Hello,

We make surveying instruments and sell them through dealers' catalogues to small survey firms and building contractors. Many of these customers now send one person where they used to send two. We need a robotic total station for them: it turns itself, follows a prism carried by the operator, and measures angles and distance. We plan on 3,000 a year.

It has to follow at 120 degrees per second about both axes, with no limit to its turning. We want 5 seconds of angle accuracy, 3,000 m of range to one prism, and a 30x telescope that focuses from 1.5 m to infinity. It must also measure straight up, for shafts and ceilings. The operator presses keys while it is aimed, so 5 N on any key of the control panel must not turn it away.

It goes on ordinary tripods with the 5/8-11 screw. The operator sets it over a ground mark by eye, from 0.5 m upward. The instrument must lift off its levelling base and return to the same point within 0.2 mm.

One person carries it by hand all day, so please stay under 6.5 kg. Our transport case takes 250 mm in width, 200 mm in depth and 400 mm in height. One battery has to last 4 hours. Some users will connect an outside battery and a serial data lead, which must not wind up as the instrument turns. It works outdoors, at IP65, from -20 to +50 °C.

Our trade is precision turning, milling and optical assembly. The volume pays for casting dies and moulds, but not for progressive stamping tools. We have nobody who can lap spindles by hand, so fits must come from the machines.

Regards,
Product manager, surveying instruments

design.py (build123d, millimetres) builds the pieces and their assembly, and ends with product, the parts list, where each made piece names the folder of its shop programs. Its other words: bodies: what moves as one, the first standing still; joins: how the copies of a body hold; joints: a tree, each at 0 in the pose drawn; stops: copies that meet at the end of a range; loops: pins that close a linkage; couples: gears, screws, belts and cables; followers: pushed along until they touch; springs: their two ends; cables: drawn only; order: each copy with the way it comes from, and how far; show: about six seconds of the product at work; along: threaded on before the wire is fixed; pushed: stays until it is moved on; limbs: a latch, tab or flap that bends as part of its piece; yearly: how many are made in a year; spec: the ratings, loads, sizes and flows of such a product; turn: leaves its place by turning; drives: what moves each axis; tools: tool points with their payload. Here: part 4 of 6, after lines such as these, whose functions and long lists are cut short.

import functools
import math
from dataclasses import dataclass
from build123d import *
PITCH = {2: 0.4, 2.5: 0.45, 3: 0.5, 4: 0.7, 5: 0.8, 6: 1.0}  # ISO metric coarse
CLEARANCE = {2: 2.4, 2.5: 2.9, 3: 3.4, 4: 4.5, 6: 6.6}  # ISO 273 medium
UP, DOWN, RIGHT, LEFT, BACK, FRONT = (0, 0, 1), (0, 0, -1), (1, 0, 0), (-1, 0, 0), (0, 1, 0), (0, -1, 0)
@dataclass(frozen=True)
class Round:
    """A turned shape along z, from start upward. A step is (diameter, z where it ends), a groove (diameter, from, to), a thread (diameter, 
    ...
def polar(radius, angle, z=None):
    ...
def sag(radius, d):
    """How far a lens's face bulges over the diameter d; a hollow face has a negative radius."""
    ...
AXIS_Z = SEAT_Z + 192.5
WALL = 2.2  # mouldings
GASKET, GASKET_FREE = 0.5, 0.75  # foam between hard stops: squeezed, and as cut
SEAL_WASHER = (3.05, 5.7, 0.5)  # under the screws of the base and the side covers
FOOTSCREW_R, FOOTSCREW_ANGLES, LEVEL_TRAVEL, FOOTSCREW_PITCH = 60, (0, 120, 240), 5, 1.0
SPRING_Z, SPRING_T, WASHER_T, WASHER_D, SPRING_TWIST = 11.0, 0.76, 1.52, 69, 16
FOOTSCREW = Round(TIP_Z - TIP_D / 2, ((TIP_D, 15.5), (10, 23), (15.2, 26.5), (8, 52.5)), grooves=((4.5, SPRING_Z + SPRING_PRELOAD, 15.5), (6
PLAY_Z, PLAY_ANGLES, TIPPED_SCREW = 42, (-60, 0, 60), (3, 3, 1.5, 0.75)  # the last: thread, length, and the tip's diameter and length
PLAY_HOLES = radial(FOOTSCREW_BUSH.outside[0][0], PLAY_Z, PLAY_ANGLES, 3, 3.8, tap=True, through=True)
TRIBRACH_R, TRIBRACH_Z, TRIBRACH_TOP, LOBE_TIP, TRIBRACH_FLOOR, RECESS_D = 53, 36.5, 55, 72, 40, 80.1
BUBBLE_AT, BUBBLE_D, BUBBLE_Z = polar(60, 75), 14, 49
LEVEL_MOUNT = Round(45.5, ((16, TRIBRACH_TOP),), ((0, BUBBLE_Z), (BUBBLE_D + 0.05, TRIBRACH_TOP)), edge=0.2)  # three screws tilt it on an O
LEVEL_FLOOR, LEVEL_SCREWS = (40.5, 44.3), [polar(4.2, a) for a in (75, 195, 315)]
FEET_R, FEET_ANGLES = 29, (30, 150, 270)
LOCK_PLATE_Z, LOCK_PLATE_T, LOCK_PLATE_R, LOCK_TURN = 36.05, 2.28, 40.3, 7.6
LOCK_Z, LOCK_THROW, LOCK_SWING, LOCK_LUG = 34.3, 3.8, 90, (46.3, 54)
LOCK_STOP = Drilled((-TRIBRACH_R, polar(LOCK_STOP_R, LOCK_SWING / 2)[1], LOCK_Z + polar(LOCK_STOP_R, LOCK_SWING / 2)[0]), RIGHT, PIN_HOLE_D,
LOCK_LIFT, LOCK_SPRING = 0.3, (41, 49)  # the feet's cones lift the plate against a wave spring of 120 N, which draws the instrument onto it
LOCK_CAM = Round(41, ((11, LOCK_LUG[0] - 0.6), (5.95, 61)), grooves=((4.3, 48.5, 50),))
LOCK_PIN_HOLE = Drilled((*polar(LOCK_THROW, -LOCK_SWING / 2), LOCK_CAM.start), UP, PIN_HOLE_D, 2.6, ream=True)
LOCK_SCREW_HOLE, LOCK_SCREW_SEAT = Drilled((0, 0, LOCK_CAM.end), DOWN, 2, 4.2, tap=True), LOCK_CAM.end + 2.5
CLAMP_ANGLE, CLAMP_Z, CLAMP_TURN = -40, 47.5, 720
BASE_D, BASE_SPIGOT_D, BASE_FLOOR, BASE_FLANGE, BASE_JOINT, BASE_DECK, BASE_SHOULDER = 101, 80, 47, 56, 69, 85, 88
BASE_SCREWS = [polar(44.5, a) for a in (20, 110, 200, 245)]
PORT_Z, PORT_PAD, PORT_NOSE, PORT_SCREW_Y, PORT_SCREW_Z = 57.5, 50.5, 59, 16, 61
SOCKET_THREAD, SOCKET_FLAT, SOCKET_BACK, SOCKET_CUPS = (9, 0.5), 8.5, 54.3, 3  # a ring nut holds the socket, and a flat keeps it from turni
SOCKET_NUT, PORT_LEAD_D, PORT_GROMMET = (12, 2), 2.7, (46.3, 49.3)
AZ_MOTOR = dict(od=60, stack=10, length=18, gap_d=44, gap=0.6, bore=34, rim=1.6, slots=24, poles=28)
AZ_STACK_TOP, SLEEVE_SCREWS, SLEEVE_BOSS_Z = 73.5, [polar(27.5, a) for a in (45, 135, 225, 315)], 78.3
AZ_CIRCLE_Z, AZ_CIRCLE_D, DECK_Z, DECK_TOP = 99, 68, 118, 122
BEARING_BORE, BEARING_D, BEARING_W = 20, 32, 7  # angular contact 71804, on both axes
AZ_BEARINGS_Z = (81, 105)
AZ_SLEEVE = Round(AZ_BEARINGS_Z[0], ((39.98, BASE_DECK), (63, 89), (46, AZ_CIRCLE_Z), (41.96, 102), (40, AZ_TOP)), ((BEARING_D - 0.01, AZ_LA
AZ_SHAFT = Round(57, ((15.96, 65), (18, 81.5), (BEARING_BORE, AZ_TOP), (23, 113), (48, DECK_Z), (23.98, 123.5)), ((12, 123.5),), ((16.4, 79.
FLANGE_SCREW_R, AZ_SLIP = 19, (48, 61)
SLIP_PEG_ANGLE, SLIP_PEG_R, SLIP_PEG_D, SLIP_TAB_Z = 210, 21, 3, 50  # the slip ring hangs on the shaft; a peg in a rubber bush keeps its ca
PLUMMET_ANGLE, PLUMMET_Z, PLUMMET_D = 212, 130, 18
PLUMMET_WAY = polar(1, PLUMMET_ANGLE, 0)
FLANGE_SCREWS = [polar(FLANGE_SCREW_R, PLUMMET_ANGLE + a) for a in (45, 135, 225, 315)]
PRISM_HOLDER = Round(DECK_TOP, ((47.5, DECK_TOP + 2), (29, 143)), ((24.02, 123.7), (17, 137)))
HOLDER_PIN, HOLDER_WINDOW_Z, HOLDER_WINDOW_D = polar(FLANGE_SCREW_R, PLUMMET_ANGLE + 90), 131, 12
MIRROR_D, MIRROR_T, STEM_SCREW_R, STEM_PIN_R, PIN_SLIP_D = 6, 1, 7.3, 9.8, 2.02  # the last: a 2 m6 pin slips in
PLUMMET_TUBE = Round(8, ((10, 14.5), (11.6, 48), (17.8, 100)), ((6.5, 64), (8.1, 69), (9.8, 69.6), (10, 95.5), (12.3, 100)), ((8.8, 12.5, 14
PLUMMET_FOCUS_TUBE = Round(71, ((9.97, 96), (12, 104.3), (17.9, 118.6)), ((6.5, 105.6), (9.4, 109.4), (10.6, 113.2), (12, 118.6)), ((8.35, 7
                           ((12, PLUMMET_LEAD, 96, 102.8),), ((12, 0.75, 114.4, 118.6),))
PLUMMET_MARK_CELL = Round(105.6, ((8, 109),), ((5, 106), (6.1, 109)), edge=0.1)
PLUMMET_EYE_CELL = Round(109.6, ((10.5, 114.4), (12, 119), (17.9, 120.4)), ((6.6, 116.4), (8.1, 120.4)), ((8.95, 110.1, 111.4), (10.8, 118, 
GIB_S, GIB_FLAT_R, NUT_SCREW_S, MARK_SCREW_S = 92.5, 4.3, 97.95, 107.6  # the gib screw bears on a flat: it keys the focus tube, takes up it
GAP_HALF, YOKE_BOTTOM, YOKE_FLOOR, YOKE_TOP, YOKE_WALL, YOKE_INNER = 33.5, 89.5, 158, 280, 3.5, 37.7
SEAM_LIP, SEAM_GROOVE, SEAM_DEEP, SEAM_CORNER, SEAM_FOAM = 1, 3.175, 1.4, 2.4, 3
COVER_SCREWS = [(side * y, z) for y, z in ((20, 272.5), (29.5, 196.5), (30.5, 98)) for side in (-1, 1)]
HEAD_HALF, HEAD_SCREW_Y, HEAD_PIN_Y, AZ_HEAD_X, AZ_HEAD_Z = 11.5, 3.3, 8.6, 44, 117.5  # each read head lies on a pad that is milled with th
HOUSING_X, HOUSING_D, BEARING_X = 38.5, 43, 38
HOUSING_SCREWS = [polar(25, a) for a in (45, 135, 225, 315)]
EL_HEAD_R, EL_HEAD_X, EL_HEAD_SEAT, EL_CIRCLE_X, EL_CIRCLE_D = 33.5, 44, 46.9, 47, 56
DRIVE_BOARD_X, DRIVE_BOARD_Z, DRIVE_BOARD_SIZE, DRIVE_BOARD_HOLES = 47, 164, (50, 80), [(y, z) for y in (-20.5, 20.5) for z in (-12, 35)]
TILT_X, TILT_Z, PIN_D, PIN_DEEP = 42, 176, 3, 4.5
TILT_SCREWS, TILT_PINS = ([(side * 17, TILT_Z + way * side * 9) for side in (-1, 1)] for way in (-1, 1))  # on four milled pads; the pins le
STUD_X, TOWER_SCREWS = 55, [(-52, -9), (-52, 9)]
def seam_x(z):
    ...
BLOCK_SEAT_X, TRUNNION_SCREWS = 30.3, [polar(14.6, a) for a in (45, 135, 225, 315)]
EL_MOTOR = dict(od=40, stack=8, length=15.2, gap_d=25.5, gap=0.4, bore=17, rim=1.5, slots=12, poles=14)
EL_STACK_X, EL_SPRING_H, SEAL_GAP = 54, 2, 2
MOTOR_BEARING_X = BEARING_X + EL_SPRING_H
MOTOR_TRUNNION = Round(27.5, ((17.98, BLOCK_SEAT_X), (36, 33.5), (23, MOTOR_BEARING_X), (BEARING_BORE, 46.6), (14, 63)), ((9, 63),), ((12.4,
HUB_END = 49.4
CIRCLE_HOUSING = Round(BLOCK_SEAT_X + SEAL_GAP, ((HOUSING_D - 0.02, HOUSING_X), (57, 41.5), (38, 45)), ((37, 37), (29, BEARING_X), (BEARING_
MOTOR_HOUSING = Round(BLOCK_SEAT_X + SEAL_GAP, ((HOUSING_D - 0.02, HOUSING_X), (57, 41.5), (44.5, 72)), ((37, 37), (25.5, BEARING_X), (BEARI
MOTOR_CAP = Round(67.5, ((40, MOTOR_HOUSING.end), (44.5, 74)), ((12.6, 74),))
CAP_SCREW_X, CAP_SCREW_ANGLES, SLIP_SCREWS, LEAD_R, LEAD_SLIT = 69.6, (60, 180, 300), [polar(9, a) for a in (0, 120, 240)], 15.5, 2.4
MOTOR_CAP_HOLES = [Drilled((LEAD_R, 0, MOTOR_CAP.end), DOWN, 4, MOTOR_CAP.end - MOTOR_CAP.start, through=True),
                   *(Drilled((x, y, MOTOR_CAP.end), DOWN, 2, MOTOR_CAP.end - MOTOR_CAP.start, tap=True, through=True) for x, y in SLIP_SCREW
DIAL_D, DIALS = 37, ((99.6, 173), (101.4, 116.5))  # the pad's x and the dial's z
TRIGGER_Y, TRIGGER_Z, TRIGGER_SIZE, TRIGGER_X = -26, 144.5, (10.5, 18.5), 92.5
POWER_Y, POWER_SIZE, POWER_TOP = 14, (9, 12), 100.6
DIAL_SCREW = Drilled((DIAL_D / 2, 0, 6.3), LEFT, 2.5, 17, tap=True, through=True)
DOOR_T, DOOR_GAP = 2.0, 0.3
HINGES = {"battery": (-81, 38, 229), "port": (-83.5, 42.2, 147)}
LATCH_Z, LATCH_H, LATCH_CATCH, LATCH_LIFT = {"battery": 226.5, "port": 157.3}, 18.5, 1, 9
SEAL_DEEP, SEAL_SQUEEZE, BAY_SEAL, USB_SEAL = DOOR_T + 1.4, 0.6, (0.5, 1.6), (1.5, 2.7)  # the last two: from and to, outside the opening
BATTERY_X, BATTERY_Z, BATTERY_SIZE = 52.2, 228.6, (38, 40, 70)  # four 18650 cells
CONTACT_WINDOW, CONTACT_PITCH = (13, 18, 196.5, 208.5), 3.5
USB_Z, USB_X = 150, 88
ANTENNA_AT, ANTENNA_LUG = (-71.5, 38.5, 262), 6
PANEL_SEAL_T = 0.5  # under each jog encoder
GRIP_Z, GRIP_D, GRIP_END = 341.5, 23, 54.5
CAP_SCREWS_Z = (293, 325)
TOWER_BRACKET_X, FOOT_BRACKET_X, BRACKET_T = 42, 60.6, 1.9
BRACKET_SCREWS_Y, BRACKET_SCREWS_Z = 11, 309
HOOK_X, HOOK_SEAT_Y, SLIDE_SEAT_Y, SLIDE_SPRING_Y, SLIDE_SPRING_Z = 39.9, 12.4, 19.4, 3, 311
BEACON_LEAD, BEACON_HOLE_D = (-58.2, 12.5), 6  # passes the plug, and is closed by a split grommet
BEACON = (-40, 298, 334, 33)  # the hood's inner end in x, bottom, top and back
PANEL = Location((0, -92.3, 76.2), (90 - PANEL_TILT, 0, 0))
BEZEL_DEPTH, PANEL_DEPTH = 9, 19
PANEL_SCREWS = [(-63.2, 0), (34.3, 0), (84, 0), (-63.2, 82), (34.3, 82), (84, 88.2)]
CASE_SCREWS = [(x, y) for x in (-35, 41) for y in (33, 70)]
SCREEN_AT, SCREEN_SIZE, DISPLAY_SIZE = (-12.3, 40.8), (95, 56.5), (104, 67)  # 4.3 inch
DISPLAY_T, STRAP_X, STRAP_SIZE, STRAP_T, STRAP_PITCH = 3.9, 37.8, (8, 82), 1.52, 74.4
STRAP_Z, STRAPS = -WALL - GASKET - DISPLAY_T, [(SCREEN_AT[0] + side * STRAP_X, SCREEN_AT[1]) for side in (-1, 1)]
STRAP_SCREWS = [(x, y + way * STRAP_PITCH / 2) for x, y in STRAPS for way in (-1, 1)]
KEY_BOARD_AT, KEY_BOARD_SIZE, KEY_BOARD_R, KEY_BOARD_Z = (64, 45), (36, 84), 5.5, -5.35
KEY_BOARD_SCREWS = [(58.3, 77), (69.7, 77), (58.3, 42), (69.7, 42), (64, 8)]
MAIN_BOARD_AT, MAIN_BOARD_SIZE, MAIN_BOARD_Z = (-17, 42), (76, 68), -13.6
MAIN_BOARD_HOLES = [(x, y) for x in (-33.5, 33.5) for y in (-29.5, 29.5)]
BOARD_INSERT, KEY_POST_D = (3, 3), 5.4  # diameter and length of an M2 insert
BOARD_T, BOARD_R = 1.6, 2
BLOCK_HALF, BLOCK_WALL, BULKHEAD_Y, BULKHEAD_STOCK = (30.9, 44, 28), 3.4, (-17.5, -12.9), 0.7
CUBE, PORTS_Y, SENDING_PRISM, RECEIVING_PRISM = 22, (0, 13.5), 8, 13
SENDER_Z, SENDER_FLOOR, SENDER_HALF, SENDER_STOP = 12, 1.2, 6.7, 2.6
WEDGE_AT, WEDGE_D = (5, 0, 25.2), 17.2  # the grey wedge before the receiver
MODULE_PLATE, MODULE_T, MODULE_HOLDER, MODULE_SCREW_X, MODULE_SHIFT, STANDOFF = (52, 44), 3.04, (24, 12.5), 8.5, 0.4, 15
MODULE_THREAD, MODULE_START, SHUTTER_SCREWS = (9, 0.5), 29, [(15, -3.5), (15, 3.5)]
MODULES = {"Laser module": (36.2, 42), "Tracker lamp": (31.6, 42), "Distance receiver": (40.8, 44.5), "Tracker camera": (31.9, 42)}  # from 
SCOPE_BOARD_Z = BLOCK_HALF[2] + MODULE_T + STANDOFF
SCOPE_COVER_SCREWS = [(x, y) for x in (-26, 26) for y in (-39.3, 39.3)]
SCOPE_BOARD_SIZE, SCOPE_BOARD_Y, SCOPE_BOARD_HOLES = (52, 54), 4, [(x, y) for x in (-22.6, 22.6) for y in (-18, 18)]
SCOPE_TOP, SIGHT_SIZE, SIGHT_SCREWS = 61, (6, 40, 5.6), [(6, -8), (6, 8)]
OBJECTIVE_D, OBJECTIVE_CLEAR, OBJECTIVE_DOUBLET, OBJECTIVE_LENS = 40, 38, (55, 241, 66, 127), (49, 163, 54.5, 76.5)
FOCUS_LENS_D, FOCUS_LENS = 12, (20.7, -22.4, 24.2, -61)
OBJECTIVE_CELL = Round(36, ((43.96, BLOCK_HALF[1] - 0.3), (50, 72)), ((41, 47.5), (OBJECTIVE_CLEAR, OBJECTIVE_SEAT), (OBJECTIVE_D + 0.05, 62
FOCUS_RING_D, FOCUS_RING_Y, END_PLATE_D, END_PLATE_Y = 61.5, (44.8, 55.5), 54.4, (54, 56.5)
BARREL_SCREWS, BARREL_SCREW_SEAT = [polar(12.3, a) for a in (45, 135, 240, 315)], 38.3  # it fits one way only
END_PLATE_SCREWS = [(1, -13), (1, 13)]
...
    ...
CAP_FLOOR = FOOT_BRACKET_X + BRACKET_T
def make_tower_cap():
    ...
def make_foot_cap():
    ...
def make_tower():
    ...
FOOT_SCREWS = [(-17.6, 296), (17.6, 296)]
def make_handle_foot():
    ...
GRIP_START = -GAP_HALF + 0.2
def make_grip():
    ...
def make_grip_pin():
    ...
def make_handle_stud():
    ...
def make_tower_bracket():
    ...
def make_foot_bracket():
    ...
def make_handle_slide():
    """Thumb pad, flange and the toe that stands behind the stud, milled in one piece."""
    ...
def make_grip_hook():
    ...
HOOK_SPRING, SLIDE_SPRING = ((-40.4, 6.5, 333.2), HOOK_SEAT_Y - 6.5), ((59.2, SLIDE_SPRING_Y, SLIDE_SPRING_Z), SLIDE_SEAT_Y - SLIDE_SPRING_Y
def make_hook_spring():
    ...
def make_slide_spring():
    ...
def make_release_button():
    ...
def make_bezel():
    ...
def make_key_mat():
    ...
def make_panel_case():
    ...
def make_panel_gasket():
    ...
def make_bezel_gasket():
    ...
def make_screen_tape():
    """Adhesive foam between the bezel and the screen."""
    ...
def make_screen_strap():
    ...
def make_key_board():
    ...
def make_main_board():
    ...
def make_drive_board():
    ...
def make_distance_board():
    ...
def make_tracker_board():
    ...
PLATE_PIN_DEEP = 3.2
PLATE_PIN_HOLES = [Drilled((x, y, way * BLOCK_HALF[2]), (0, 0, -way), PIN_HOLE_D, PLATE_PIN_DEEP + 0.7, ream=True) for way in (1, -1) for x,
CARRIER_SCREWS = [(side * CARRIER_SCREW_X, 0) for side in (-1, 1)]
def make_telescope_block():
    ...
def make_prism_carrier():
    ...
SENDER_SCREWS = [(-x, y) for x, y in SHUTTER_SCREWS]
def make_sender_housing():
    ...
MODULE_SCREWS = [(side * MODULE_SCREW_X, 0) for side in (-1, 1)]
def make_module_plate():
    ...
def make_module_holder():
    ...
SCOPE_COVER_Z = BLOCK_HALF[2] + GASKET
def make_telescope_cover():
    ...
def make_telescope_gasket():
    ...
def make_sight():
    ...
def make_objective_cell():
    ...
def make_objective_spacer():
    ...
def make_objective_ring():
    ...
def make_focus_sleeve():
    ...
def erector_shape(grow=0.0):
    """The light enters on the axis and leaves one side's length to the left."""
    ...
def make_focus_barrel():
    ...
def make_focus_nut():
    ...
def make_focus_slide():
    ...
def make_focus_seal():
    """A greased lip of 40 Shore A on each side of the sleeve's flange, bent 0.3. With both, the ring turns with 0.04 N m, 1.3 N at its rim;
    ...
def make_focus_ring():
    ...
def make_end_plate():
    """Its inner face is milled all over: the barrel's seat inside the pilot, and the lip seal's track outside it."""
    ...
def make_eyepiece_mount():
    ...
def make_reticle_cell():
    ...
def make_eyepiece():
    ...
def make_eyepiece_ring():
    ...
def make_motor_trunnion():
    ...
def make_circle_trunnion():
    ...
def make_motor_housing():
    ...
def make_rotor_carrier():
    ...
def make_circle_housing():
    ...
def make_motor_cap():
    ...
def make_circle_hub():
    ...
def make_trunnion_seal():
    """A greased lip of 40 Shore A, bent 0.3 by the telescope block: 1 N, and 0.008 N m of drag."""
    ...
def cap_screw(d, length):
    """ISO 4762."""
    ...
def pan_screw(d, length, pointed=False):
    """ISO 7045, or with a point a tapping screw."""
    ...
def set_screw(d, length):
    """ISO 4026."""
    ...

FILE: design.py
def make_tipped_screw():
    """A set screw with a brass tip, whose end is at z = 0."""
    d, length, tip, out = TIPPED_SCREW
    with BuildPart() as screw:
        revolve(profile([(0, 0), (tip / 2, 0), (tip / 2, out), (0.4 * d, out), (d / 2, out + 0.1 * d), (d / 2, length), (0, length)]), Axis.Z)
        with BuildSketch(level(length)):
            RegularPolygon(d / 4, 6, major_radius=False)
        extrude(amount=-1.2, mode=Mode.SUBTRACT)
    return screw.part


def make_plunger_body():
    d, length, ball, stroke = PLUNGER
    return unit(turned(Round(-length, ((d, 0),))), less=[peg((0, 0, 0), DOWN, ball + 0.04, 0.6 * length), block(-d, d, -0.3, 0.3, -length, 0.7 - length)])


def make_plunger_ball():
    with BuildPart() as ball:
        with Locations((0, 0, PLUNGER[3] - PLUNGER_IN - PLUNGER[2] / 2)):
            Sphere(PLUNGER[2] / 2)
    return ball.part


def make_standoff():
    with BuildPart() as standoff:
        with BuildSketch():
            RegularPolygon(2.5, 6, major_radius=False)
        extrude(amount=STANDOFF)
        add(peg((0, 0, 0), DOWN, 2.5, 8))
        add(peg((0, 0, STANDOFF), DOWN, 2.5, 6), mode=Mode.SUBTRACT)
    return standoff.part


def dowel(d, length):
    return turned(Round(0, ((d, length),), edge=0.2))


HARDENED_DOWEL_PIN_D = 2  # diameter, m6
HARDENED_DOWEL_PIN_L = 6  # length over all
HARDENED_DOWEL_PIN_C = 0.35  # length of the lead chamfer, 15 degrees


def make_hardened_dowel_pin_pin():
    with BuildPart() as pin:
        with Locations((0, 0, HARDENED_DOWEL_PIN_C)):
            Cylinder(HARDENED_DOWEL_PIN_D / 2, HARDENED_DOWEL_PIN_L - HARDENED_DOWEL_PIN_C, align=(Align.CENTER, Align.CENTER, Align.MIN))
        fillet(pin.edges().sort_by(Axis.Z)[-1], 0.08 * HARDENED_DOWEL_PIN_D)  # the end that is struck
        Cone(HARDENED_DOWEL_PIN_D / 2 - HARDENED_DOWEL_PIN_C * math.tan(math.radians(15)), HARDENED_DOWEL_PIN_D / 2, HARDENED_DOWEL_PIN_C, align=(Align.CENTER, Align.CENTER, Align.MIN))  # the lead
    return pin.part


def o_ring(bore, cord):
    with BuildPart() as piece:
        Torus((bore + cord) / 2, cord / 2)
    return piece.part


def lens(d, z0, z1, back=0.0, front=0.0):
    """A lens between z0 and z1 at its edge; back and front are how far its faces bulge."""
    def face(z, bulge):
        radius = (d * d / 4 + bulge * bulge) / (2 * bulge) if bulge else 0
        drop = radius - math.copysign(math.sqrt(radius ** 2 - d * d / 16), radius) if bulge else 0
        return Edge.make_three_point_arc((0, z + bulge), (d / 4, z + bulge - drop), (d / 2, z)) if bulge else Edge.make_line((0, z), (d / 2, z))
    with BuildPart() as glass:
        rim = [face(z0, -back), Edge.make_line((d / 2, z0), (d / 2, z1)), face(z1, front), Edge.make_line((0, z0 - back), (0, z1 + front))]
        revolve(Plane.XZ * Face(Wire(rim)), Axis.Z)
    return glass.part


def computed_lens(d, z0, radius0, z1, radius1):
    return lens(d, z0 + sag(radius0, d), z1 - sag(radius1, d), sag(radius0, d), sag(radius1, d))


def unit(*bodies, less=()):
    with BuildPart() as piece:
        add(list(bodies))
        if less:
            add(list(less), mode=Mode.SUBTRACT)
    return piece.part


def motor_stack(m):
    with BuildPart() as stack:
        add(ring(m["gap_d"], m["od"], 0, m["stack"]))
        with Locations((0, 0, m["stack"] / 2)):
            with PolarLocations(m["gap_d"] / 2, m["slots"]):
                Box(2.4, 1.2, m["stack"], mode=Mode.SUBTRACT)  # slot mouths between the teeth
    return stack.part


def motor_windings(m):
    tall, outer, inner = (m["length"] - m["stack"]) / 2, m["od"] / 2 - m["rim"], m["gap_d"] / 2 + 1.3
    with BuildPart() as windings:
        for z, way in ((0, -1), (m["stack"], 1)):
            revolve(profile([(inner, z), (outer, z), (outer, z + way * tall, 1.2), (inner, z + way * tall, 1.2)]), Axis.Z)
        with Locations((0, 0, -tall), (0, 0, m["stack"] + tall)):
            with PolarLocations((outer + inner) / 2, m["slots"]):
                Box(outer - inner + 2, 0.8, tall * 1.5, mode=Mode.SUBTRACT)  # between the coils
    return windings.part


def motor_rotor(m):
    outer = m["gap_d"] / 2 - m["gap"]
    with BuildPart() as rotor:
        add(ring(m["bore"], 2 * outer, -2, m["stack"] + 2))
        with Locations((0, 0, m["stack"] / 2)):
            with PolarLocations(outer, m["poles"]):
                Box((outer - m["bore"] / 2) * 1.1, 0.5, m["stack"] + 4, mode=Mode.SUBTRACT)  # between the magnets
    return rotor.part


def bearing_inner_ring():
    """The inner ring of a 71804, with its balls and cage."""
    return unit(ring(BEARING_BORE, 23.8, 0, BEARING_W), ring(23.8, 27.9, 1.5, BEARING_W - 1.5))


def make_azimuth_slip_case():
    x, y = polar(SLIP_PEG_R, SLIP_PEG_ANGLE)
    tab = Solid.extrude(outline(turned_by(oblong(15, SLIP_PEG_R + 4, -4, 4, 2), SLIP_PEG_ANGLE), level(SLIP_TAB_Z)), (0, 0, 1))
    return unit(ring(22, 33, *AZ_SLIP), tab, less=[peg((x, y, SLIP_TAB_Z - 1), UP, 5.5, 3)])


def make_elevation_slip_case():
    flange = MOTOR_CAP.end + 2
    return unit(turned(Round(66, ((12.5, MOTOR_CAP.end), (24, flange), (12.5, 85)), ((6.05, 71),))), less=[peg((x, y, flange), DOWN, CLEARANCE[2], 2) for x, y in SLIP_SCREWS])


def head_holes(x, z, way):
    """Two screws pass through; one pin stands in a hole, the other in a slot."""
    slot = outline(centred((HEAD_PIN_Y, z), (PIN_D + 0.6, PIN_D + 0.02), PIN_D / 2), across(x))
    return [*(peg((x, y, z), way, d, 4 + 6 * (d < PIN_D)) for y, d in ((-HEAD_SCREW_Y, CLEARANCE[2.5]), (HEAD_SCREW_Y, CLEARANCE[2.5]), (-HEAD_PIN_Y, PIN_D + 0.02))), Solid.extrude(slot, Vector(way) * 4)]


def make_azimuth_head():
    """A fork round the circle, with the lamp below and the line sensor above."""
    z = AZ_CIRCLE_Z
    fork = [(28, z - 4.4), (48, z - 4.4), (48, AZ_HEAD_Z + 4), (AZ_HEAD_X, AZ_HEAD_Z + 4), (AZ_HEAD_X, z + 12), (28, z + 12), (28, z + 2.8), (35.5, z + 2.8), (35.5, z - 0.8), (28, z - 0.8)]
    with BuildPart() as head:
        extrude(outline(fork, facing(HEAD_HALF)), 2 * HEAD_HALF)
        add(head_holes(AZ_HEAD_X, AZ_HEAD_Z, RIGHT), mode=Mode.SUBTRACT)
    return head.part


def make_elevation_head():
    """It reads the circle's inner face."""
    face, back, rim, top = 0.8 - EL_CIRCLE_X, -42.2, EL_CIRCLE_D / 2 + 0.6, -HUB_END
    with BuildPart() as head:
        extrude(outline([(back, 20), (back, rim), (-EL_HEAD_X, rim), (-EL_HEAD_X, 36.7), (top, 36.7), (top, rim + 0.4), (face, rim + 0.4), (face, 20)], facing(HEAD_HALF)), 2 * HEAD_HALF)
        add(head_holes(-EL_HEAD_X, EL_HEAD_R, LEFT), mode=Mode.SUBTRACT)
        add([peg((-EL_HEAD_SEAT, y, EL_HEAD_R), LEFT, 4.9, 10) for y in (-HEAD_SCREW_Y, HEAD_SCREW_Y)], mode=Mode.SUBTRACT)
    return head.part


def make_tilt_sensor():
    """One pin stands in a hole, the other in a slot that points to it."""
    hole, far = TILT_PINS
    slot = turned_by(centred((0, 0), (PIN_D + 0.6, PIN_D + 0.02), PIN_D / 2), math.degrees(math.atan2(far[1] - hole[1], far[0] - hole[0])), far)
    return unit(block(-TILT_X, -TILT_X - 2, -21, 21, TILT_Z - 13, TILT_Z + 13), peg((-TILT_X - 13, 0, TILT_Z - 13), UP, 25, 10), block(-TILT_X - 1, -TILT_X - 22, -9, 9, TILT_Z - 4, TILT_Z + 11),
                less=[*(peg((-35, y, z), LEFT, d, 10) for d, spots in ((CLEARANCE[2.5], TILT_SCREWS), (PIN_D + 0.02, [hole])) for y, z in spots),
                      Solid.extrude(outline(slot, across(-35)), (-10, 0, 0)), block(-30, -TILT_X, -20, 20, 150, 200)])


def make_battery():
    depth, width, height = BATTERY_SIZE
    with BuildPart() as pack:
        extrude(outline(centred((0, BATTERY_Z), (width, height), 3), across(-BATTERY_X)), -depth)
        extrude(outline([(-BATTERY_X, -width / 2 - 0.1), (-BATTERY_X, width / 2 + 0.1), (-BATTERY_X - depth, width / 2 + 0.1, 9), (-BATTERY_X - depth, -width / 2 - 0.1, 9)], level(150)), 150, mode=Mode.INTERSECT)
        add(block(-BATTERY_X - depth, -BATTERY_X - depth - 4, -7, 7, BATTERY_Z - 30, BATTERY_Z - 27.5))  # pull tab
    return pack.part


def door_seal(opening, inner, outer):
    with BuildPart() as seal:
        add(band_round(opening, inner + 0.05, outer - 0.05))
        add(cover_skin(DOOR_T - SEAL_SQUEEZE), mode=Mode.INTERSECT)
        mirror(about=Plane.YZ, mode=Mode.REPLACE)
    return seal.part


CONTACTS = [(-BATTERY_X, sum(CONTACT_WINDOW[:2]) / 2, sum(CONTACT_WINDOW[2:]) / 2 + k * CONTACT_PITCH) for k in (-1, 0, 1)]  # minus, thermistor, plus


def make_battery_contacts():
    y0, y1, z0, z1 = CONTACT_WINDOW
    return unit(block(-BATTERY_X + 0.5, -BATTERY_X + 2, y0, y1, z0, z1), block(-BATTERY_X + 2, -BATTERY_X + 3.6, y0 - 1.5, y1 + 1.5, z0 - 1.5, z1 + 1.5), less=[peg(p, RIGHT, 2, 5) for p in CONTACTS])


def make_usb_ports():
    return unit(block(-USB_X, -USB_X - 1.5, -9, 9, USB_Z - 18, USB_Z + 18), block(-USB_X, -USB_X + 16, -5.9, 5.9, USB_Z - 14.9, USB_Z + 14.9),
                less=[block(-USB_X - 2, -USB_X + 9, -2.6, 2.6, USB_Z - 0.3, USB_Z + 12.3), block(-USB_X - 2, -USB_X + 5, -1.6, 1.6, USB_Z - 12, USB_Z - 5)])  # USB A and mini-B


def make_antenna():
    with BuildPart() as rod:
        revolve(profile([(0, -ANTENNA_LUG), (2.5, -ANTENNA_LUG), (2.5, 0), (3.9, 0), (3.9, 16), (2.7, 17), (2.7, 30), (3.5, 68, 3.2), (0, 68)]), Axis.Z)
        add([ring(4, 6.2, z, z + 1.2) for z in (23, 26.5, 29)])
    return rod.part


def make_beacon_receiver():
    window = drafted(oblong(24, 32.8, BEACON[1] + 5.2, BEACON[2] - 5.2), across(-60), 60 + BEACON[0] - 3.6, 3)
    return unit(window, hood(-66, 1, 66 + BEACON[0] - WALL, WALL) & block(-60, BEACON[0] - 3, 24.5, 35, BEACON[1] + 3.2, BEACON[2] - 3.2))


def make_jog_encoder():
    face = -2.6 - PANEL_SEAL_T
    return unit(peg((0, 0, face), DOWN, 18, 8.5), peg((0, 0, face), UP, 9, 3.2 - face), less=[peg((0, 0, -6), UP, 6.05, 10)])


def make_jog_shaft():
    return unit(peg((0, 0, -6), UP, 6, 9.5), d_bore(6, 4.5, 3.5, 8.8))


def make_jog_nut():
    with BuildPart() as nut:
        with BuildSketch():
            RegularPolygon(5.5, 6, major_radius=False)
            Circle(4.5, mode=Mode.SUBTRACT)
        extrude(amount=2)
    return nut.part


def key_switch(y):
    """Its button stands 0.1 behind the key's plunger."""
    return unit(block(TRIGGER_X - 6, TRIGGER_X - 2, y - 3, y + 3, TRIGGER_Z - 5, TRIGGER_Z + 5), peg((TRIGGER_X - 2, y, TRIGGER_Z), RIGHT, 3, 0.6))


def splitting_prism(z0, z1, corner):
    """A rhomboid between the two ports, with a wedge cemented to one end; corner tells the sending prism, 1, from the receiving one, -1."""
    half, (first, second) = abs(z1 - z0) / 2, PORTS_Y
    side = [(first + half, z0), (second + half, z0), (second + half, z1), (first - half, z1)] if corner > 0 else [(first - half, z0), (second - half, z0), (second + half, z1), (first - half, z1)]
    return Solid.extrude(outline(side, across(-half)), (2 * half, 0, 0))


def make_prism_group():
    """A dichroic cube. The small mirror on its front sends the beams out; the prism below parts the return between receiver and camera."""
    half = CUBE / 2
    return unit(block(-half, half, -half, half, -half, half), Solid.extrude(outline([(half, -2.5), (half + 5, -2.5), (half, 2.5)], across(-2.5)), (5, 0, 0)), splitting_prism(-half, -half - RECEIVING_PRISM, -1))


def make_sending_prism():
    """It joins the beams of laser and lamp over the stop."""
    floor = SENDER_Z + SENDER_FLOOR
    return unit(splitting_prism(floor, floor + SENDING_PRISM, 1))


def make_plummet_mirror():
    with BuildPart() as glass:
        add(peg((0, 0, PLUMMET_Z - MIRROR_D), UP, MIRROR_D - 0.1, 2 * MIRROR_D))
        add([beyond(MIRROR_FACE), beyond(MIRROR_FACE.offset(-MIRROR_T).reverse())], mode=Mode.SUBTRACT)
    return glass.part


def module_barrel(name):
    chip, back = MODULES[name]
    return unit(turned(Round(MODULE_START, ((MODULE_THREAD[0], back),), ((6.5, chip),))), less=[block(-2.5, 2.5, -0.4, 0.4, back - 1, back)])  # with a slot for the driver


def make_shutter():
    """A rotary solenoid. Its mirror blade, parked here, swings under the laser and throws the beam into the reference fibre."""
    top = BLOCK_HALF[2]
    blade = Solid.extrude(outline([(-1.7, 25), (1.5, 21.8), (7, 21.8), (7, 22.4), (1.7, 22.4), (-1.3, 25.4)], facing(5.5)), (0, -3, 0))
    return unit(block(7, 18, -6, 6, 20, top), blade, less=[peg((7, 0, 23.5), RIGHT, 2.5, 3), block(6, 11, -7, 7, top - 1, top), *(peg((x, y, top), DOWN, 2.5, 4) for x, y in SHUTTER_SCREWS)])


def make_attenuator():
    """A small stepper turns a grey wedge between the receiving prism and the receiver."""
    top = BLOCK_HALF[2]
    return unit(block(7, 18, -6, 6, 18, top), peg(WEDGE_AT, UP, WEDGE_D, 0.5), less=[block(6, 11, -7, 7, top - 1, top), *(peg((x, y, top), DOWN, 2.5, 4) for x, y in SHUTTER_SCREWS)])


def make_display():
    return unit(Solid.extrude(outline(centred(SCREEN_AT, DISPLAY_SIZE), level(STRAP_Z)), (0, 0, DISPLAY_T)))


def make_port_socket():
    pins = [polar(2.5, 60 * k) for k in range(6)]
    return unit(d_bore(SOCKET_THREAD[0], SOCKET_FLAT, SOCKET_BACK, PORT_NOSE), peg((0, 0, PORT_NOSE), UP, 14, 1.4), peg((0, 0, PORT_NOSE + 1.4), UP, 11, 5.4),
                *(peg((x, y, SOCKET_BACK), DOWN, 1, SOCKET_CUPS) for x, y in pins), less=[peg((x, y, 61), UP, 1, 6) for x, y in pins])


def make_socket_nut():
    d, high = SOCKET_NUT
    return unit(ring(SOCKET_THREAD[0], d, -high, 0), less=[block(-0.7, 0.7, -d, d, -high, 0.7 - high)])


# ---------------------------------------------------------------- places
def at(point, way=UP):
    """Puts a piece's z along way."""
    return Plane(point, z_dir=way).location


def sunk(hole, radius):
    """The place of a screw in a radial hole, with its origin at that radius."""
    out = -Vector(hole.way)
    return at(out * radius + Vector(0, 0, hole.at[2]), out)


def pinned(hole, deep):
    """The place of a pin that stands so deep in a hole."""
    return at(Vector(hole.at) + Vector(hole.way) * deep, -Vector(hole.way))


SCOPE = Location((0, 0, AXIS_Z))
TO_RIGHT, TO_LEFT = SCOPE * Rot(0, 90, 0), SCOPE * Rot(0, -90, 0)
TO_EYE, TO_TARGET = SCOPE * Rot(90, 0, 0), SCOPE * Rot(-90, 0, 0)
SCOPE_SIDES = [SCOPE, SCOPE * Rot(0, 180, 0)]
LOCK = Location((0, 0, LOCK_Z), (0, -90, 0))
CLAMP = Location((0, 0, CLAMP_Z), (0, 0, CLAMP_ANGLE)) * Rot(90, 90, 0)
AZ_STATOR, EL_STATOR = Location((0, 0, AZ_STACK_TOP), (180, 0, 0)), TO_RIGHT * Pos(0, 0, EL_STACK_X)
DIAL_PLACES = [Location((x, 0, z), (0, 90, 0)) for x, z in DIALS]
DRIVE_BOARD = across(DRIVE_BOARD_X).location * Pos(0, DRIVE_BOARD_Z)
SCOPE_BOARDS = [side * Pos(0, SCOPE_BOARD_Y, SCOPE_BOARD_Z) for side in SCOPE_SIDES]
MODULE_PLACES = dict(zip(MODULES, (side * Pos(0, y) for side in SCOPE_SIDES for y in PORTS_Y)))
EYE_AXIS, PLUMMET_KEYED = TO_EYE * Pos(EYEPIECE_X, 0), PLUMMET * Rot(0, 0, -90)
BUSHES = [Location((x, y, 0), (0, 0, a)) for (x, y), a in zip(FOOTSCREWS, FOOTSCREW_ANGLES)]
AZ_BEARINGS, EL_BEARINGS = [Pos(0, 0, z) for z in AZ_BEARINGS_Z], [TO_RIGHT * Pos(0, 0, MOTOR_BEARING_X), TO_LEFT * Pos(0, 0, BEARING_X)]
PLUNGER_PLACE = TO_EYE * at((0, PLUNGER_IN - PLUNGER[3] - FOCUS_SLIDE.outside[0][0] / 2, PLUNGER_Y), BACK)
CARRIER = TO_EYE * Pos(0, 0, CUBE / 2)
GRIP, STEM = Location((0, 0, GRIP_Z)), Rot(0, 0, PLUMMET_ANGLE)
BASE_SCREW_SEATS = [at((x, y, BASE_JOINT + 2.5)) for x, y in BASE_SCREWS]
COVER_SCREW_SEATS = [at((s * (seam_x(z) + 3), y, z), (s, 0, 0)) for s in (1, -1) for y, z in COVER_SCREWS]
MAIN_BOARD_POSTS = [PANEL * Pos(*MAIN_BOARD_AT, MAIN_BOARD_Z) * Pos(x, y) for x, y in MAIN_BOARD_HOLES]
STRAP_POSTS = [PANEL * Location((x, y, STRAP_Z), (180, 0, 0)) for x, y in STRAP_SCREWS]
KEY_BOARD_POSTS = [PANEL * Location((x, y, KEY_BOARD_Z + BOARD_T), (180, 0, 0)) for x, y in KEY_BOARD_SCREWS]
SQUEEZED, IN_GROOVE = Pos(0, 0, (GASKET - GASKET_FREE) / 2), Pos(0, 0, (GASKET - SEAM_DEEP - SEAM_FOAM) / 2)

if __name__ == "__main__":
    footscrew, sleeve, bush, knob, cap_piece = make_footscrew(), make_footscrew_sleeve(), make_footscrew_bush(), make_footscrew_knob(), make_footscrew_cap()
    locking_foot, az_head, el_head, plug, latch = make_locking_foot(), make_azimuth_head(), make_elevation_head(), make_plug_screw(), make_door_latch()
    dial, jog_encoder, jog_shaft, jog_nut, strap = make_jog_dial(), make_jog_encoder(), make_jog_shaft(), make_jog_nut(), make_screen_strap()
    scope_cover, scope_seal, sight, trunnion_seal = make_telescope_cover(), make_telescope_gasket(), make_sight(), make_trunnion_seal()
    m25x6, m25x8, m25x10, m3x8, m3x10, m3x25, m4x8, m4x10, m2x8 = (cap_screw(*size) for size in ((2.5, 6), (2.5, 8), (2.5, 10), (3, 8), (3, 10), (3, 25), (4, 8), (4, 10), (2, 8)))
    pan2_short, pan2, pan25, pan3, dial_screw = pan_screw(2, 4), pan_screw(2, 5), pan_screw(2.5, 6), pan_screw(3, 6), set_screw(2.5, 6)
    tapping_sight, tapping_sender, tapping_short, tapping_long = (pan_screw(*size, True) for size in ((2.2, 6.5), (2.2, 9.5), (2.9, 8), (2.9, 9.5)))
    inner_ring, outer_ring, insert, hinge_pin = bearing_inner_ring(), ring(28, BEARING_D, 0, BEARING_W), ring(2.5, 3.5, -4, 0), dowel(2, 24)
    board_insert, seal_washer = ring(2, BOARD_INSERT[0], -BOARD_INSERT[1], 0), ring(*SEAL_WASHER[:2], 0, SEAL_WASHER[2])
    hard_pin, focus_seal, tipped_screw, pin_3x8 = make_hardened_dowel_pin_pin(), make_focus_seal(), make_tipped_screw(), dowel(PIN_D, 8)
    plate, holder, standoff = make_module_plate(), make_module_holder(), make_standoff()
    nut_screw, mark_screw, jog_seal = set_screw(2, 3), set_screw(2, 4), ring(9, 16, -2.65 - PANEL_SEAL_T, -2.55)
    collimator = unit(block(-1.8, 1.8, -SIGHT_SIZE[1] / 2 + 0.4, SIGHT_SIZE[1] / 2 - 0.4, 0, 4.4))
    here, sides = Location(), (-1, 1)
    assembly = Compound(children=[
        here * make_foot_plate(),  # Foot plate-1
        here * make_tripod_bush(),  # Tripod bush-1
        Pos(0, 0, SPRING_Z) * make_spring_plate(),  # Spring plate-1
        Pos(0, 0, SPRING_Z + SPRING_T) * make_spring_washer(),  # Spring washer-1
        here * make_ring_nut(),  # Ring nut-1
        *[Pos(*p) * footscrew for p in FOOTSCREWS],  # Footscrew
        *[Pos(*p) * sleeve for p in FOOTSCREWS],  # Footscrew sleeve
        *[Pos(*p) * knob for p in FOOTSCREWS],  # Footscrew knob
        *[p * bush for p in BUSHES],  # Footscrew bush
        *[p * sunk(hole, FOOTSCREW.outside[-1][0] / 2) * tipped_screw for p in BUSHES for hole in PLAY_HOLES],  # Play screw
        *[Pos(*p) * cap_piece for p in FOOTSCREWS],  # Footscrew cap
        here * make_tribrach_body(),  # Tribrach body-1
        Pos(*BUBBLE_AT) * lens(BUBBLE_D, BUBBLE_Z, TRIBRACH_TOP + 0.5, front=0.4),  # Circular level-1
        Pos(*BUBBLE_AT) * make_level_mount(),  # Level mount-1
        Pos(*BUBBLE_AT, (LEVEL_FLOOR[1] + LEVEL_MOUNT.start) / 2) * o_ring(12, 1.5),  # Level ring-1
        *[Pos(*BUBBLE_AT) * at((x, y, LEVEL_FLOOR[0]), DOWN) * m2x8 for x, y in LEVEL_SCREWS],  # Level screw
        Pos(0, 0, LOCK_PLATE_Z) * make_lock_plate(),  # Lock plate-1
        here * ring(*LOCK_SPRING, LOCK_PLATE_Z + LOCK_PLATE_T, TRIBRACH_FLOOR),  # Lock spring-1
        here * make_lock_hub(),  # Lock hub-1
        LOCK * make_lock_cam(),  # Lock cam-1
        LOCK * at((*LOCK_PIN_HOLE.at[:2], LOCK_CAM.start + LOCK_PIN_HOLE.depth), DOWN) * hard_pin,  # Lock pin-1
        LOCK * Pos(0, 0, 49.25) * o_ring(4, 1),  # Lock friction ring-1
        at(Vector(LOCK_STOP.at) + Vector(LOCK_STOP.way) * LOCK_STOP.depth, LEFT) * hard_pin,  # Stop pin-1
        LOCK * make_lock_knob(),  # Lock knob-1
        LOCK * Pos(0, 0, LOCK_SCREW_SEAT) * pan_screw(2, 6),  # Lock knob screw-1
        CLAMP * make_clamp_collar(),  # Clamp collar-1
        CLAMP * make_clamp_screw(),  # Clamp screw-1
        CLAMP * make_clamp_knob(),  # Clamp knob-1
        here * make_lower_base_case(),  # Lower base case-1
        here * make_upper_base_case(),  # Upper base case-1
        *[Pos(*polar(FEET_R, a)) * locking_foot for a in FEET_ANGLES],  # Locking foot
        Pos(0, 0, (BASE_RING_Z + BASE_JOINT) / 2) * o_ring(96, 1),  # Base ring-1
        *[p * seal_washer for p in BASE_SCREW_SEATS],  # Base washer
        *[p * Pos(0, 0, SEAL_WASHER[2]) * m3x10 for p in BASE_SCREW_SEATS],  # Base screw
        here * lens(15, BASE_FLOOR - 1.5, BASE_FLOOR),  # Plummet window-1
        PORT * make_port_housing(),  # Port housing-1
        PORT * make_port_socket(),  # Power and serial socket-1
        PORT * Pos(0, 0, PORT_NOSE - WALL) * make_socket_nut(),  # Socket nut-1
        PORT * ring(PORT_LEAD_D, 9, *PORT_GROMMET),  # Port grommet-1
        PORT * make_port_cap(),  # Port cap-1
        *[PORT * Pos(x, PORT_SCREW_Z - PORT_Z, PORT_PAD + 2.7) * pan25 for x in (-PORT_SCREW_Y, PORT_SCREW_Y)],  # Port screw
        here * make_azimuth_slip_case(),  # Azimuth slip ring case-1
        Pos(*polar(SLIP_PEG_R, SLIP_PEG_ANGLE), SLIP_TAB_Z) * ring(SLIP_PEG_D - 0.1, 5.7, -1, 2),  # Slip ring bush-1
        here * turned(Round(AZ_SLIP[0], ((21.9, AZ_SLIP[1] + 0.5),), ((7, AZ_SHAFT.start - 0.2), (16, AZ_SLIP[1] + 0.5)))),  # Azimuth slip ring rotor-1
        AZ_STATOR * motor_stack(AZ_MOTOR),  # Azimuth motor stator-1
        AZ_STATOR * motor_windings(AZ_MOTOR),  # Azimuth motor windings-1
        AZ_STATOR * motor_rotor(AZ_MOTOR),  # Azimuth motor rotor-1
        here * make_rotor_nut(),  # Rotor nut-1
        here * make_azimuth_sleeve(),  # Azimuth sleeve-1
        *[at((x, y, AZ_SLEEVE.outside[1][1])) * m3x10 for x, y in SLEEVE_SCREWS],  # Sleeve screw
        here * make_azimuth_shaft(),  # Azimuth shaft-1
        *[p * inner_ring for p in AZ_BEARINGS],  # Azimuth bearing inner ring
        *[p * outer_ring for p in AZ_BEARINGS],  # Azimuth bearing outer ring
        here * make_bearing_spacer(),  # Bearing spacer-1
        here * ring(42, AZ_CIRCLE_D, AZ_CIRCLE_Z, AZ_CIRCLE_Z + 2),  # Azimuth encoder circle-1
        Pos(0, 0, BASE_SHOULDER) * make_azimuth_seal(),  # Azimuth seal-1
        here * make_yoke(),  # Yoke-1
        *[at((x, y, HOLDER_FLANGE)) * m4x10 for x, y in FLANGE_SCREWS],  # Flange screw
        *[Rot(0, 0, a) * az_head for a in (0, 180)],  # Azimuth encoder head
        *[at((s * 48, y, AZ_HEAD_Z), (s, 0, 0)) * m25x8 for s in (1, -1) for y in (-HEAD_SCREW_Y, HEAD_SCREW_Y)],  # Azimuth head screw
        here * make_prism_holder(),  # Prism holder-1
        Pos(*HOLDER_PIN, DECK_Z) * hard_pin,  # Holder pin-1
        STEM * make_mirror_stem(),  # Mirror stem-1
        STEM * make_plummet_mirror(),  # Plummet mirror-1
        STEM * Pos(0, STEM_PIN_R, PRISM_HOLDER.end - 4) * hard_pin,  # Stem pin-1
        *[STEM * Pos(*hole.at) * m2x8 for hole in STEM_HOLES],  # Stem screw
        at(HOLDER_HOLES[1].at, PLUMMET_WAY) * ring(5.8, HOLDER_WINDOW_D, 1, 5),  # Holder grommet-1
        PLUMMET_KEYED * make_plummet_tube(),  # Plummet tube-1
        PLUMMET_KEYED * sunk(GIB_HOLES[0], GIB_FLAT_R) * tipped_screw,  # Gib screw-1
        PLUMMET * lens(8, PLUMMET_TUBE.inside[0][1], 68, front=0.4),  # Plummet objective-1
        PLUMMET_KEYED * make_plummet_focus_tube(),  # Plummet focus tube-1
        PLUMMET * Pos(0, 0, sum(PLUMMET_FOCUS_TUBE.grooves[0][1:]) / 2) * o_ring(8, 1),  # Plummet seal-1
        PLUMMET_KEYED * make_plummet_nut(),  # Plummet nut-1
        *[PLUMMET_KEYED * sunk(hole, 10.9) * nut_screw for hole in NUT_SCREWS],  # Plummet nut screw
        PLUMMET * make_plummet_mark_cell(),  # Plummet mark cell-1
        *[PLUMMET_KEYED * sunk(hole, PLUMMET_MARK_CELL.outside[0][0] / 2 + 4) * mark_screw for hole in MARK_SCREWS],  # Plummet mark screw
        PLUMMET * lens(6, 106, 107.5),  # Plummet reticle-1
        PLUMMET * make_plummet_eye_cell(),  # Plummet eye cell-1
        PLUMMET * Pos(0, 0, sum(PLUMMET_EYE_CELL.grooves[0][1:]) / 2) * o_ring(8.5, 1),  # Plummet eye seal-1
        PLUMMET * make_plummet_ring(),  # Plummet ring-1
        PLUMMET * make_plummet_eyepiece(),  # Plummet eyepiece-1
        PLUMMET * lens(8, 116.4, 119, front=0.8),  # Plummet eye lens-1
        here * make_floor_lid(),  # Floor lid-1
        *[p.location * plug for p in PLUGS],  # Plug screw
        SCOPE * make_telescope_block(),  # Telescope block-1
        TO_RIGHT * make_motor_trunnion(),  # Motor trunnion-1
        TO_LEFT * make_circle_trunnion(),  # Circle trunnion-1
        *[p * Pos(x, y, 33.5) * m3x8 for p in (TO_RIGHT, TO_LEFT) for x, y in TRUNNION_SCREWS],  # Trunnion screw
        TO_RIGHT * make_motor_housing(),  # Motor housing-1
        TO_LEFT * make_circle_housing(),  # Circle housing-1
        *[p * Pos(x, y, 41.5) * m25x8 for p in (TO_RIGHT, TO_LEFT) for x, y in HOUSING_SCREWS],  # Housing screw
        *[p * Pos(0, 0, CIRCLE_HOUSING.start) * trunnion_seal for p in (TO_RIGHT, TO_LEFT)],  # Trunnion seal
        *[p * inner_ring for p in EL_BEARINGS],  # Trunnion bearing inner ring
        *[p * outer_ring for p in EL_BEARINGS],  # Trunnion bearing outer ring
        TO_RIGHT * ring(25, 31.8, BEARING_X, MOTOR_BEARING_X),  # Bearing spring-1
        TO_RIGHT * make_rotor_carrier(),  # Rotor carrier-1
        EL_STATOR * motor_stack(EL_MOTOR),  # Elevation motor stator-1
        EL_STATOR * motor_windings(EL_MOTOR),  # Elevation motor windings-1
        EL_STATOR * motor_rotor(EL_MOTOR),  # Elevation motor rotor-1
        TO_RIGHT * make_motor_cap(),  # Motor cap-1
        *[TO_RIGHT * sunk(hole, MOTOR_HOUSING.outside[-1][0] / 2) * pan2 for hole in MOTOR_CAP_HOLES[-3:]],  # Motor cap screw
        TO_RIGHT * Pos(*MOTOR_CAP_HOLES[0].at) * ring(1.5, 4, -5, 0),  # Lead grommet-1
        Pos(*BEACON_LEAD, YOKE_TOP) * ring(1.5, BEACON_HOLE_D, -3.5, 0),  # Beacon grommet-1
        TO_RIGHT * make_elevation_slip_case(),  # Elevation slip ring case-1
        *[TO_RIGHT * Pos(x, y, MOTOR_CAP.end + 2) * pan2 for x, y in SLIP_SCREWS],  # Slip ring screw
        TO_RIGHT * turned(Round(57, ((6, 71),))),  # Elevation slip ring rotor-1
        TO_RIGHT * ring(5.8, 9.2, 57, MOTOR_TRUNNION.end),  # Slip ring sleeve-1
        TO_LEFT * make_circle_hub(),  # Circle hub-1
        TO_LEFT * ring(28, EL_CIRCLE_D, EL_CIRCLE_X, EL_CIRCLE_X + 1.5),  # Elevation encoder circle-1
        *[SCOPE * Rot(a, 0, 0) * el_head for a in (0, 180)],  # Elevation encoder head
        *[at((-EL_HEAD_SEAT, y, AXIS_Z + s * EL_HEAD_R), LEFT) * m25x8 for s in (1, -1) for y in (-HEAD_SCREW_Y, HEAD_SCREW_Y)],  # Elevation head screw
        SCOPE * make_prism_group(),  # Beam splitter-1
        CARRIER * make_prism_carrier(),  # Prism carrier-1
        *[CARRIER * at((x, y, 0), DOWN) * m25x6 for x, y in CARRIER_SCREWS],  # Carrier screw
        TO_TARGET * make_objective_cell(),  # Objective cell-1
        TO_TARGET * computed_lens(OBJECTIVE_D, *OBJECTIVE_LENS),  # Objective lens-1
        TO_TARGET * make_objective_spacer(),  # Objective spacer-1
        TO_TARGET * computed_lens(OBJECTIVE_D, *OBJECTIVE_DOUBLET),  # Objective doublet-1
        TO_TARGET * Pos(0, 0, OBJECTIVE_CELL.inside[2][1] + 1) * o_ring(40, 1.8),  # Objective seal-1
        TO_TARGET * make_objective_ring(),  # Objective ring-1
        TO_EYE * make_focus_barrel(),  # Focus barrel-1
        *[TO_EYE * Pos(x, y, BARREL_SCREW_SEAT) * m3x25 for x, y in BARREL_SCREWS],  # Barrel screw
        PLUNGER_PLACE * make_plunger_body(),  # Focus plunger-1
        PLUNGER_PLACE * make_plunger_ball(),  # Focus plunger ball-1
        TO_EYE * make_focus_slide(),  # Focus slide-1
        TO_EYE * computed_lens(FOCUS_LENS_D, *FOCUS_LENS),  # Focusing lens-1
        TO_EYE * make_focus_nut(),  # Focus nut-1
        TO_EYE * at((0, FOCUS_PIN_R, FOCUS_PIN_Y), BACK) * dowel(*FOCUS_PIN),  # Focus pin-1
        TO_EYE * make_focus_sleeve(),  # Focus sleeve-1
        *[TO_EYE * at((0, 0, z), way) * focus_seal for (d, z), way in zip(FOCUS_SLEEVE.outside, (UP, DOWN))],  # Focus seal
        TO_EYE * make_focus_ring(),  # Focus ring-1
        TO_EYE * make_end_plate(),  # End plate-1
        *[TO_EYE * Pos(x, y, END_PLATE_Y[1] - 1.1) * pan2 for x, y in END_PLATE_SCREWS],  # End plate screw
        TO_EYE * unit(Solid.extrude(outline(erector_shape(), level(END_PLATE_Y[0])), (0, 0, -ERECTOR_SIDE))),  # Erecting prism-1
        EYE_AXIS * make_eyepiece_mount(),  # Eyepiece mount-1
        EYE_AXIS * make_reticle_cell(),  # Reticle cell-1
        *[EYE_AXIS * sunk(hole, RETICLE_CELL.outside[0][0] / 2 + 6) * dial_screw for hole in RETICLE_SCREWS],  # Reticle screw
        EYE_AXIS * lens(10, 57.5, 59),  # Reticle-1
        EYE_AXIS * make_eyepiece(),  # Eyepiece-1
        EYE_AXIS * Pos(0, 0, sum(EYEPIECE.grooves[1][1:]) / 2) * o_ring(17, 1),  # Eyepiece seal-1
        EYE_AXIS * make_eyepiece_ring(),  # Eyepiece ring-1
        EYE_AXIS * lens(10, 63, EYEPIECE.inside[0][1], back=0.8),  # Eye lens-1
        *[side * Pos(0, 0, BLOCK_HALF[2]) * plate for side in SCOPE_SIDES],  # Module plate
        *[SCOPE * pinned(hole, PLATE_PIN_DEEP) * hard_pin for hole in PLATE_PIN_HOLES],  # Plate pin
        SCOPE * make_sender_housing(),  # Sender housing-1
        SCOPE * make_sending_prism(),  # Sending prism-1
        *[SCOPE * Pos(x, y, BLOCK_HALF[2] + MODULE_T) * tapping_sender for x, y in SENDER_SCREWS],  # Sender screw
        SCOPE_SIDES[1] * make_attenuator(),  # Attenuator-1
        *[SCOPE_SIDES[1] * Pos(x, y, BLOCK_HALF[2] + MODULE_T) * m25x6 for x, y in SHUTTER_SCREWS],  # Attenuator screw
        *[p * Pos(0, 0, BLOCK_HALF[2] + MODULE_T) * holder for p in MODULE_PLACES.values()],  # Module holder
        *[p * Pos(x, y, BLOCK_HALF[2] + 2 * MODULE_T) * m25x6 for p in MODULE_PLACES.values() for x, y in MODULE_SCREWS],  # Module screw
        *[p * Pos(x, y, -STANDOFF) * standoff for p in SCOPE_BOARDS for x, y in SCOPE_BOARD_HOLES],  # Standoff
        SCOPE_BOARDS[0] * make_distance_board(),  # Distance board-1
        SCOPE_BOARDS[1] * make_tracker_board(),  # Tracker board-1
        *[p * Pos(x, y, BOARD_T) * m25x6 for p in SCOPE_BOARDS for x, y in SCOPE_BOARD_HOLES],  # Telescope board screw
        MODULE_PLACES["Laser module"] * module_barrel("Laser module"),  # Laser module-1
        MODULE_PLACES["Tracker lamp"] * module_barrel("Tracker lamp"),  # Tracker lamp-1
        SCOPE * make_shutter(),  # Reference shutter-1
        *[SCOPE * Pos(x, y, BLOCK_HALF[2] + MODULE_T) * m25x6 for x, y in SHUTTER_SCREWS],  # Shutter screw
        MODULE_PLACES["Tracker camera"] * module_barrel("Tracker camera"),  # Tracker camera-1
        MODULE_PLACES["Distance receiver"] * module_barrel("Distance receiver"),  # Distance receiver-1
        SCOPE * at((GUIDE_LIGHT_AT[0], BLOCK_HALF[1] - 6, GUIDE_LIGHT_AT[1]), BACK) * lens(4.95, 0, 6, front=1),  # Guide light-1
        *[p * Pos(0, 0, BLOCK_HALF[2]) * SQUEEZED * scope_seal for p in SCOPE_SIDES],  # Telescope gasket
        *[p * scope_cover for p in SCOPE_SIDES],  # Telescope cover
        *[p * Pos(x, y, SCOPE_COVER_Z + 3.5) * m25x8 for p in SCOPE_SIDES for x, y in SCOPE_COVER_SCREWS],  # Telescope cover screw
        *[p * Pos(0, 0, SCOPE_TOP) * sight for p in SCOPE_SIDES],  # Sight
        *[p * Pos(0, 0, SCOPE_TOP) * collimator for p in SCOPE_SIDES],  # Sight collimator
        *[p * Pos(x, y, SCOPE_TOP + 1.2) * tapping_sight for p in SCOPE_SIDES for x, y in SIGHT_SCREWS],  # Sight screw
        DRIVE_BOARD * make_drive_board(),  # Drive board-1
        *[DRIVE_BOARD * Pos(y, z, BOARD_T) * m25x6 for y, z in DRIVE_BOARD_HOLES],  # Drive board screw
        here * make_tilt_sensor(),  # Tilt sensor-1
        *[at((-TILT_X - 2, y, z), LEFT) * m25x6 for y, z in TILT_SCREWS],  # Tilt sensor screw
        *[pinned(hole, PIN_DEEP) * pin_3x8 for hole in TILT_PIN_HOLES],  # Tilt sensor pin
        *[pinned(hole, PIN_DEEP) * pin_3x8 for hole in HEAD_PIN_HOLES],  # Head pin
        yoke_seam(1).location * IN_GROOVE * make_right_gasket(),  # Right gasket-1
        yoke_seam(-1).location * IN_GROOVE * make_left_gasket(),  # Left gasket-1
        here * make_right_cover(),  # Right cover-1
        here * make_left_cover(),  # Left cover-1
        *[p * seal_washer for p in COVER_SCREW_SEATS],  # Cover washer
        *[p * Pos(0, 0, SEAL_WASHER[2]) * m3x8 for p in COVER_SCREW_SEATS],  # Cover screw
        *[p * jog_encoder for p in DIAL_PLACES],  # Jog encoder case
        *[p * jog_shaft for p in DIAL_PLACES],  # Jog encoder shaft
        *[p * jog_nut for p in DIAL_PLACES],  # Jog encoder nut
        *[p * jog_seal for p in DIAL_PLACES],  # Jog encoder seal
        *[p * dial for p in DIAL_PLACES],  # Jog dial

        *[p * at((1.5 + 6, 0, DIAL_SCREW.at[2]), RIGHT) * dial_screw for p in DIAL_PLACES],  # Dial screw
        here * make_trigger_key(),  # Trigger key-1
        here * key_switch(TRIGGER_Y),  # Trigger switch-1
        here * make_power_key(),  # Power key-1
        here * key_switch(POWER_Y),  # Power switch-1
        here * make_battery(),  # Battery-1
        here * make_battery_contacts(),  # Battery contacts-1
        *[at(p, RIGHT) * dowel(2, 4.2) for p in CONTACTS],  # Battery contact pin
        here * door_seal(BAY, *BAY_SEAL),  # Battery door seal-1
        here * door_seal(USB_WELL, *USB_SEAL),  # Port door seal-1
        here * make_usb_ports(),  # USB ports-1
        Pos(*ANTENNA_AT) * make_antenna(),  # Antenna-1
        here * make_battery_door(),  # Battery door-1
        here * make_port_door(),  # Port door-1
        *[latch_place(name) * latch for name in LATCH_Z],  # Door latch
        *[Pos(x, y, z - 12) * hinge_pin for x, y, z in HINGES.values()],  # Hinge pin
        PANEL * Pos(0, 0, -PANEL_DEPTH - GASKET) * SQUEEZED * make_panel_gasket(),  # Panel gasket-1
        PANEL * make_panel_case(),  # Panel case-1
        *[PANEL * Pos(x, y, WALL - PANEL_DEPTH) * pan3 for x, y in CASE_SCREWS],  # Panel case screw
        *[PANEL * Pos(x, y, -BEZEL_DEPTH) * insert for x, y in PANEL_SCREWS],  # Panel insert
        PANEL * Pos(*MAIN_BOARD_AT, MAIN_BOARD_Z) * make_main_board(),  # Main board-1
        *[p * board_insert for p in MAIN_BOARD_POSTS + KEY_BOARD_POSTS + STRAP_POSTS],  # Board insert
        *[p * Pos(0, 0, BOARD_T) * pan2_short for p in MAIN_BOARD_POSTS],  # Main board screw
        PANEL * Pos(0, 0, -BEZEL_DEPTH) * SQUEEZED * make_bezel_gasket(),  # Bezel gasket-1
        PANEL * make_bezel(),  # Bezel-1
        PANEL * Pos(0, 0, -WALL - GASKET) * SQUEEZED * make_screen_tape(),  # Screen tape-1
        PANEL * make_display(),  # Touch screen-1
        *[PANEL * Pos(x, y, STRAP_Z - STRAP_T) * strap for x, y in STRAPS],  # Screen strap
        *[p * Pos(0, 0, STRAP_T) * pan2_short for p in STRAP_POSTS],  # Strap screw
        PANEL * make_key_mat(),  # Key mat-1
        PANEL * Pos(*KEY_BOARD_AT, KEY_BOARD_Z) * make_key_board(),  # Key board-1
        *[p * Pos(0, 0, BOARD_T) * pan2_short for p in KEY_BOARD_POSTS],  # Key board screw
        *[PANEL * Pos(x, y, -2.8) * m25x10 for x, y in PANEL_SCREWS],  # Bezel screw
        here * make_tower_bracket(),  # Tower bracket-1
        *[at((x, y, YOKE_TOP + BRACKET_T)) * m4x8 for x, y in TOWER_SCREWS],  # Bracket screw
        here * make_tower(),  # Tower-1
        *[at((-TOWER_BRACKET_X - BRACKET_T, y, BRACKET_SCREWS_Z), LEFT) * tapping_short for y in (-BRACKET_SCREWS_Y, BRACKET_SCREWS_Y)],  # Tower screw
        across(-HOOK_X - BRACKET_T).location * make_grip_hook(),  # Grip hook-1
        here * make_release_button(),  # Release button-1
        at(HOOK_SPRING[0], BACK) * make_hook_spring(),  # Hook spring-1
        here * make_beacon_receiver(),  # Beacon receiver-1
        here * make_tower_cap(),  # Tower cap-1
        *[at((-CAP_FLOOR - 3, 0, z), LEFT) * tapping_long for z in CAP_SCREWS_Z],  # Tower cap screw
        Pos(STUD_X, 0, YOKE_TOP) * make_handle_stud(),  # Handle stud-1
        GRIP * make_grip(),  # Grip-1
        GRIP * Location((GRIP_START, 0, 0), (0, 90, 0)) * make_grip_pin(),  # Grip pin-1
        here * make_handle_foot(),  # Handle foot-1
        here * make_foot_bracket(),  # Foot bracket-1
        at((CAP_FLOOR, 0, GRIP_Z), RIGHT) * cap_screw(6, 20),  # Grip screw-1
        *[at((CAP_FLOOR, y, z), RIGHT) * tapping_long for y, z in FOOT_SCREWS],  # Foot screw
        here * make_handle_slide(),  # Handle slide-1
        at(SLIDE_SPRING[0], BACK) * make_slide_spring(),  # Slide spring-1
        here * make_foot_cap(),  # Foot cap-1
        *[at((CAP_FLOOR + 3, 0, z), RIGHT) * pan2 for z in CAP_SCREWS_Z],  # Foot cap screw
    ])


# ---------------------------------------------------------------- product
BLACK, BLACK_PAINT, GREY = "#353535 plastic", "#333333 paint", "#747474 plastic"


def copies(name, count, first=1):
    return [f"{name}-{k}" for k in range(first, first + count)]


def threads(shape=None, holes=()):
    found = [{"male": male, "d": d, "pitch": pitch, "from": [0, 0, z0], "to": [0, 0, z1]} for male, kind in ((True, "male"), (False, "female")) for d, pitch, z0, z1 in (getattr(shape, kind) if shape else ())]
    return found + [{"male": False, "d": h.d, "pitch": h.pitch or PITCH[h.d], "from": list(h.at), "to": list(Vector(h.at) + Vector(h.way) * h.depth)} for h in holes if h.tap]
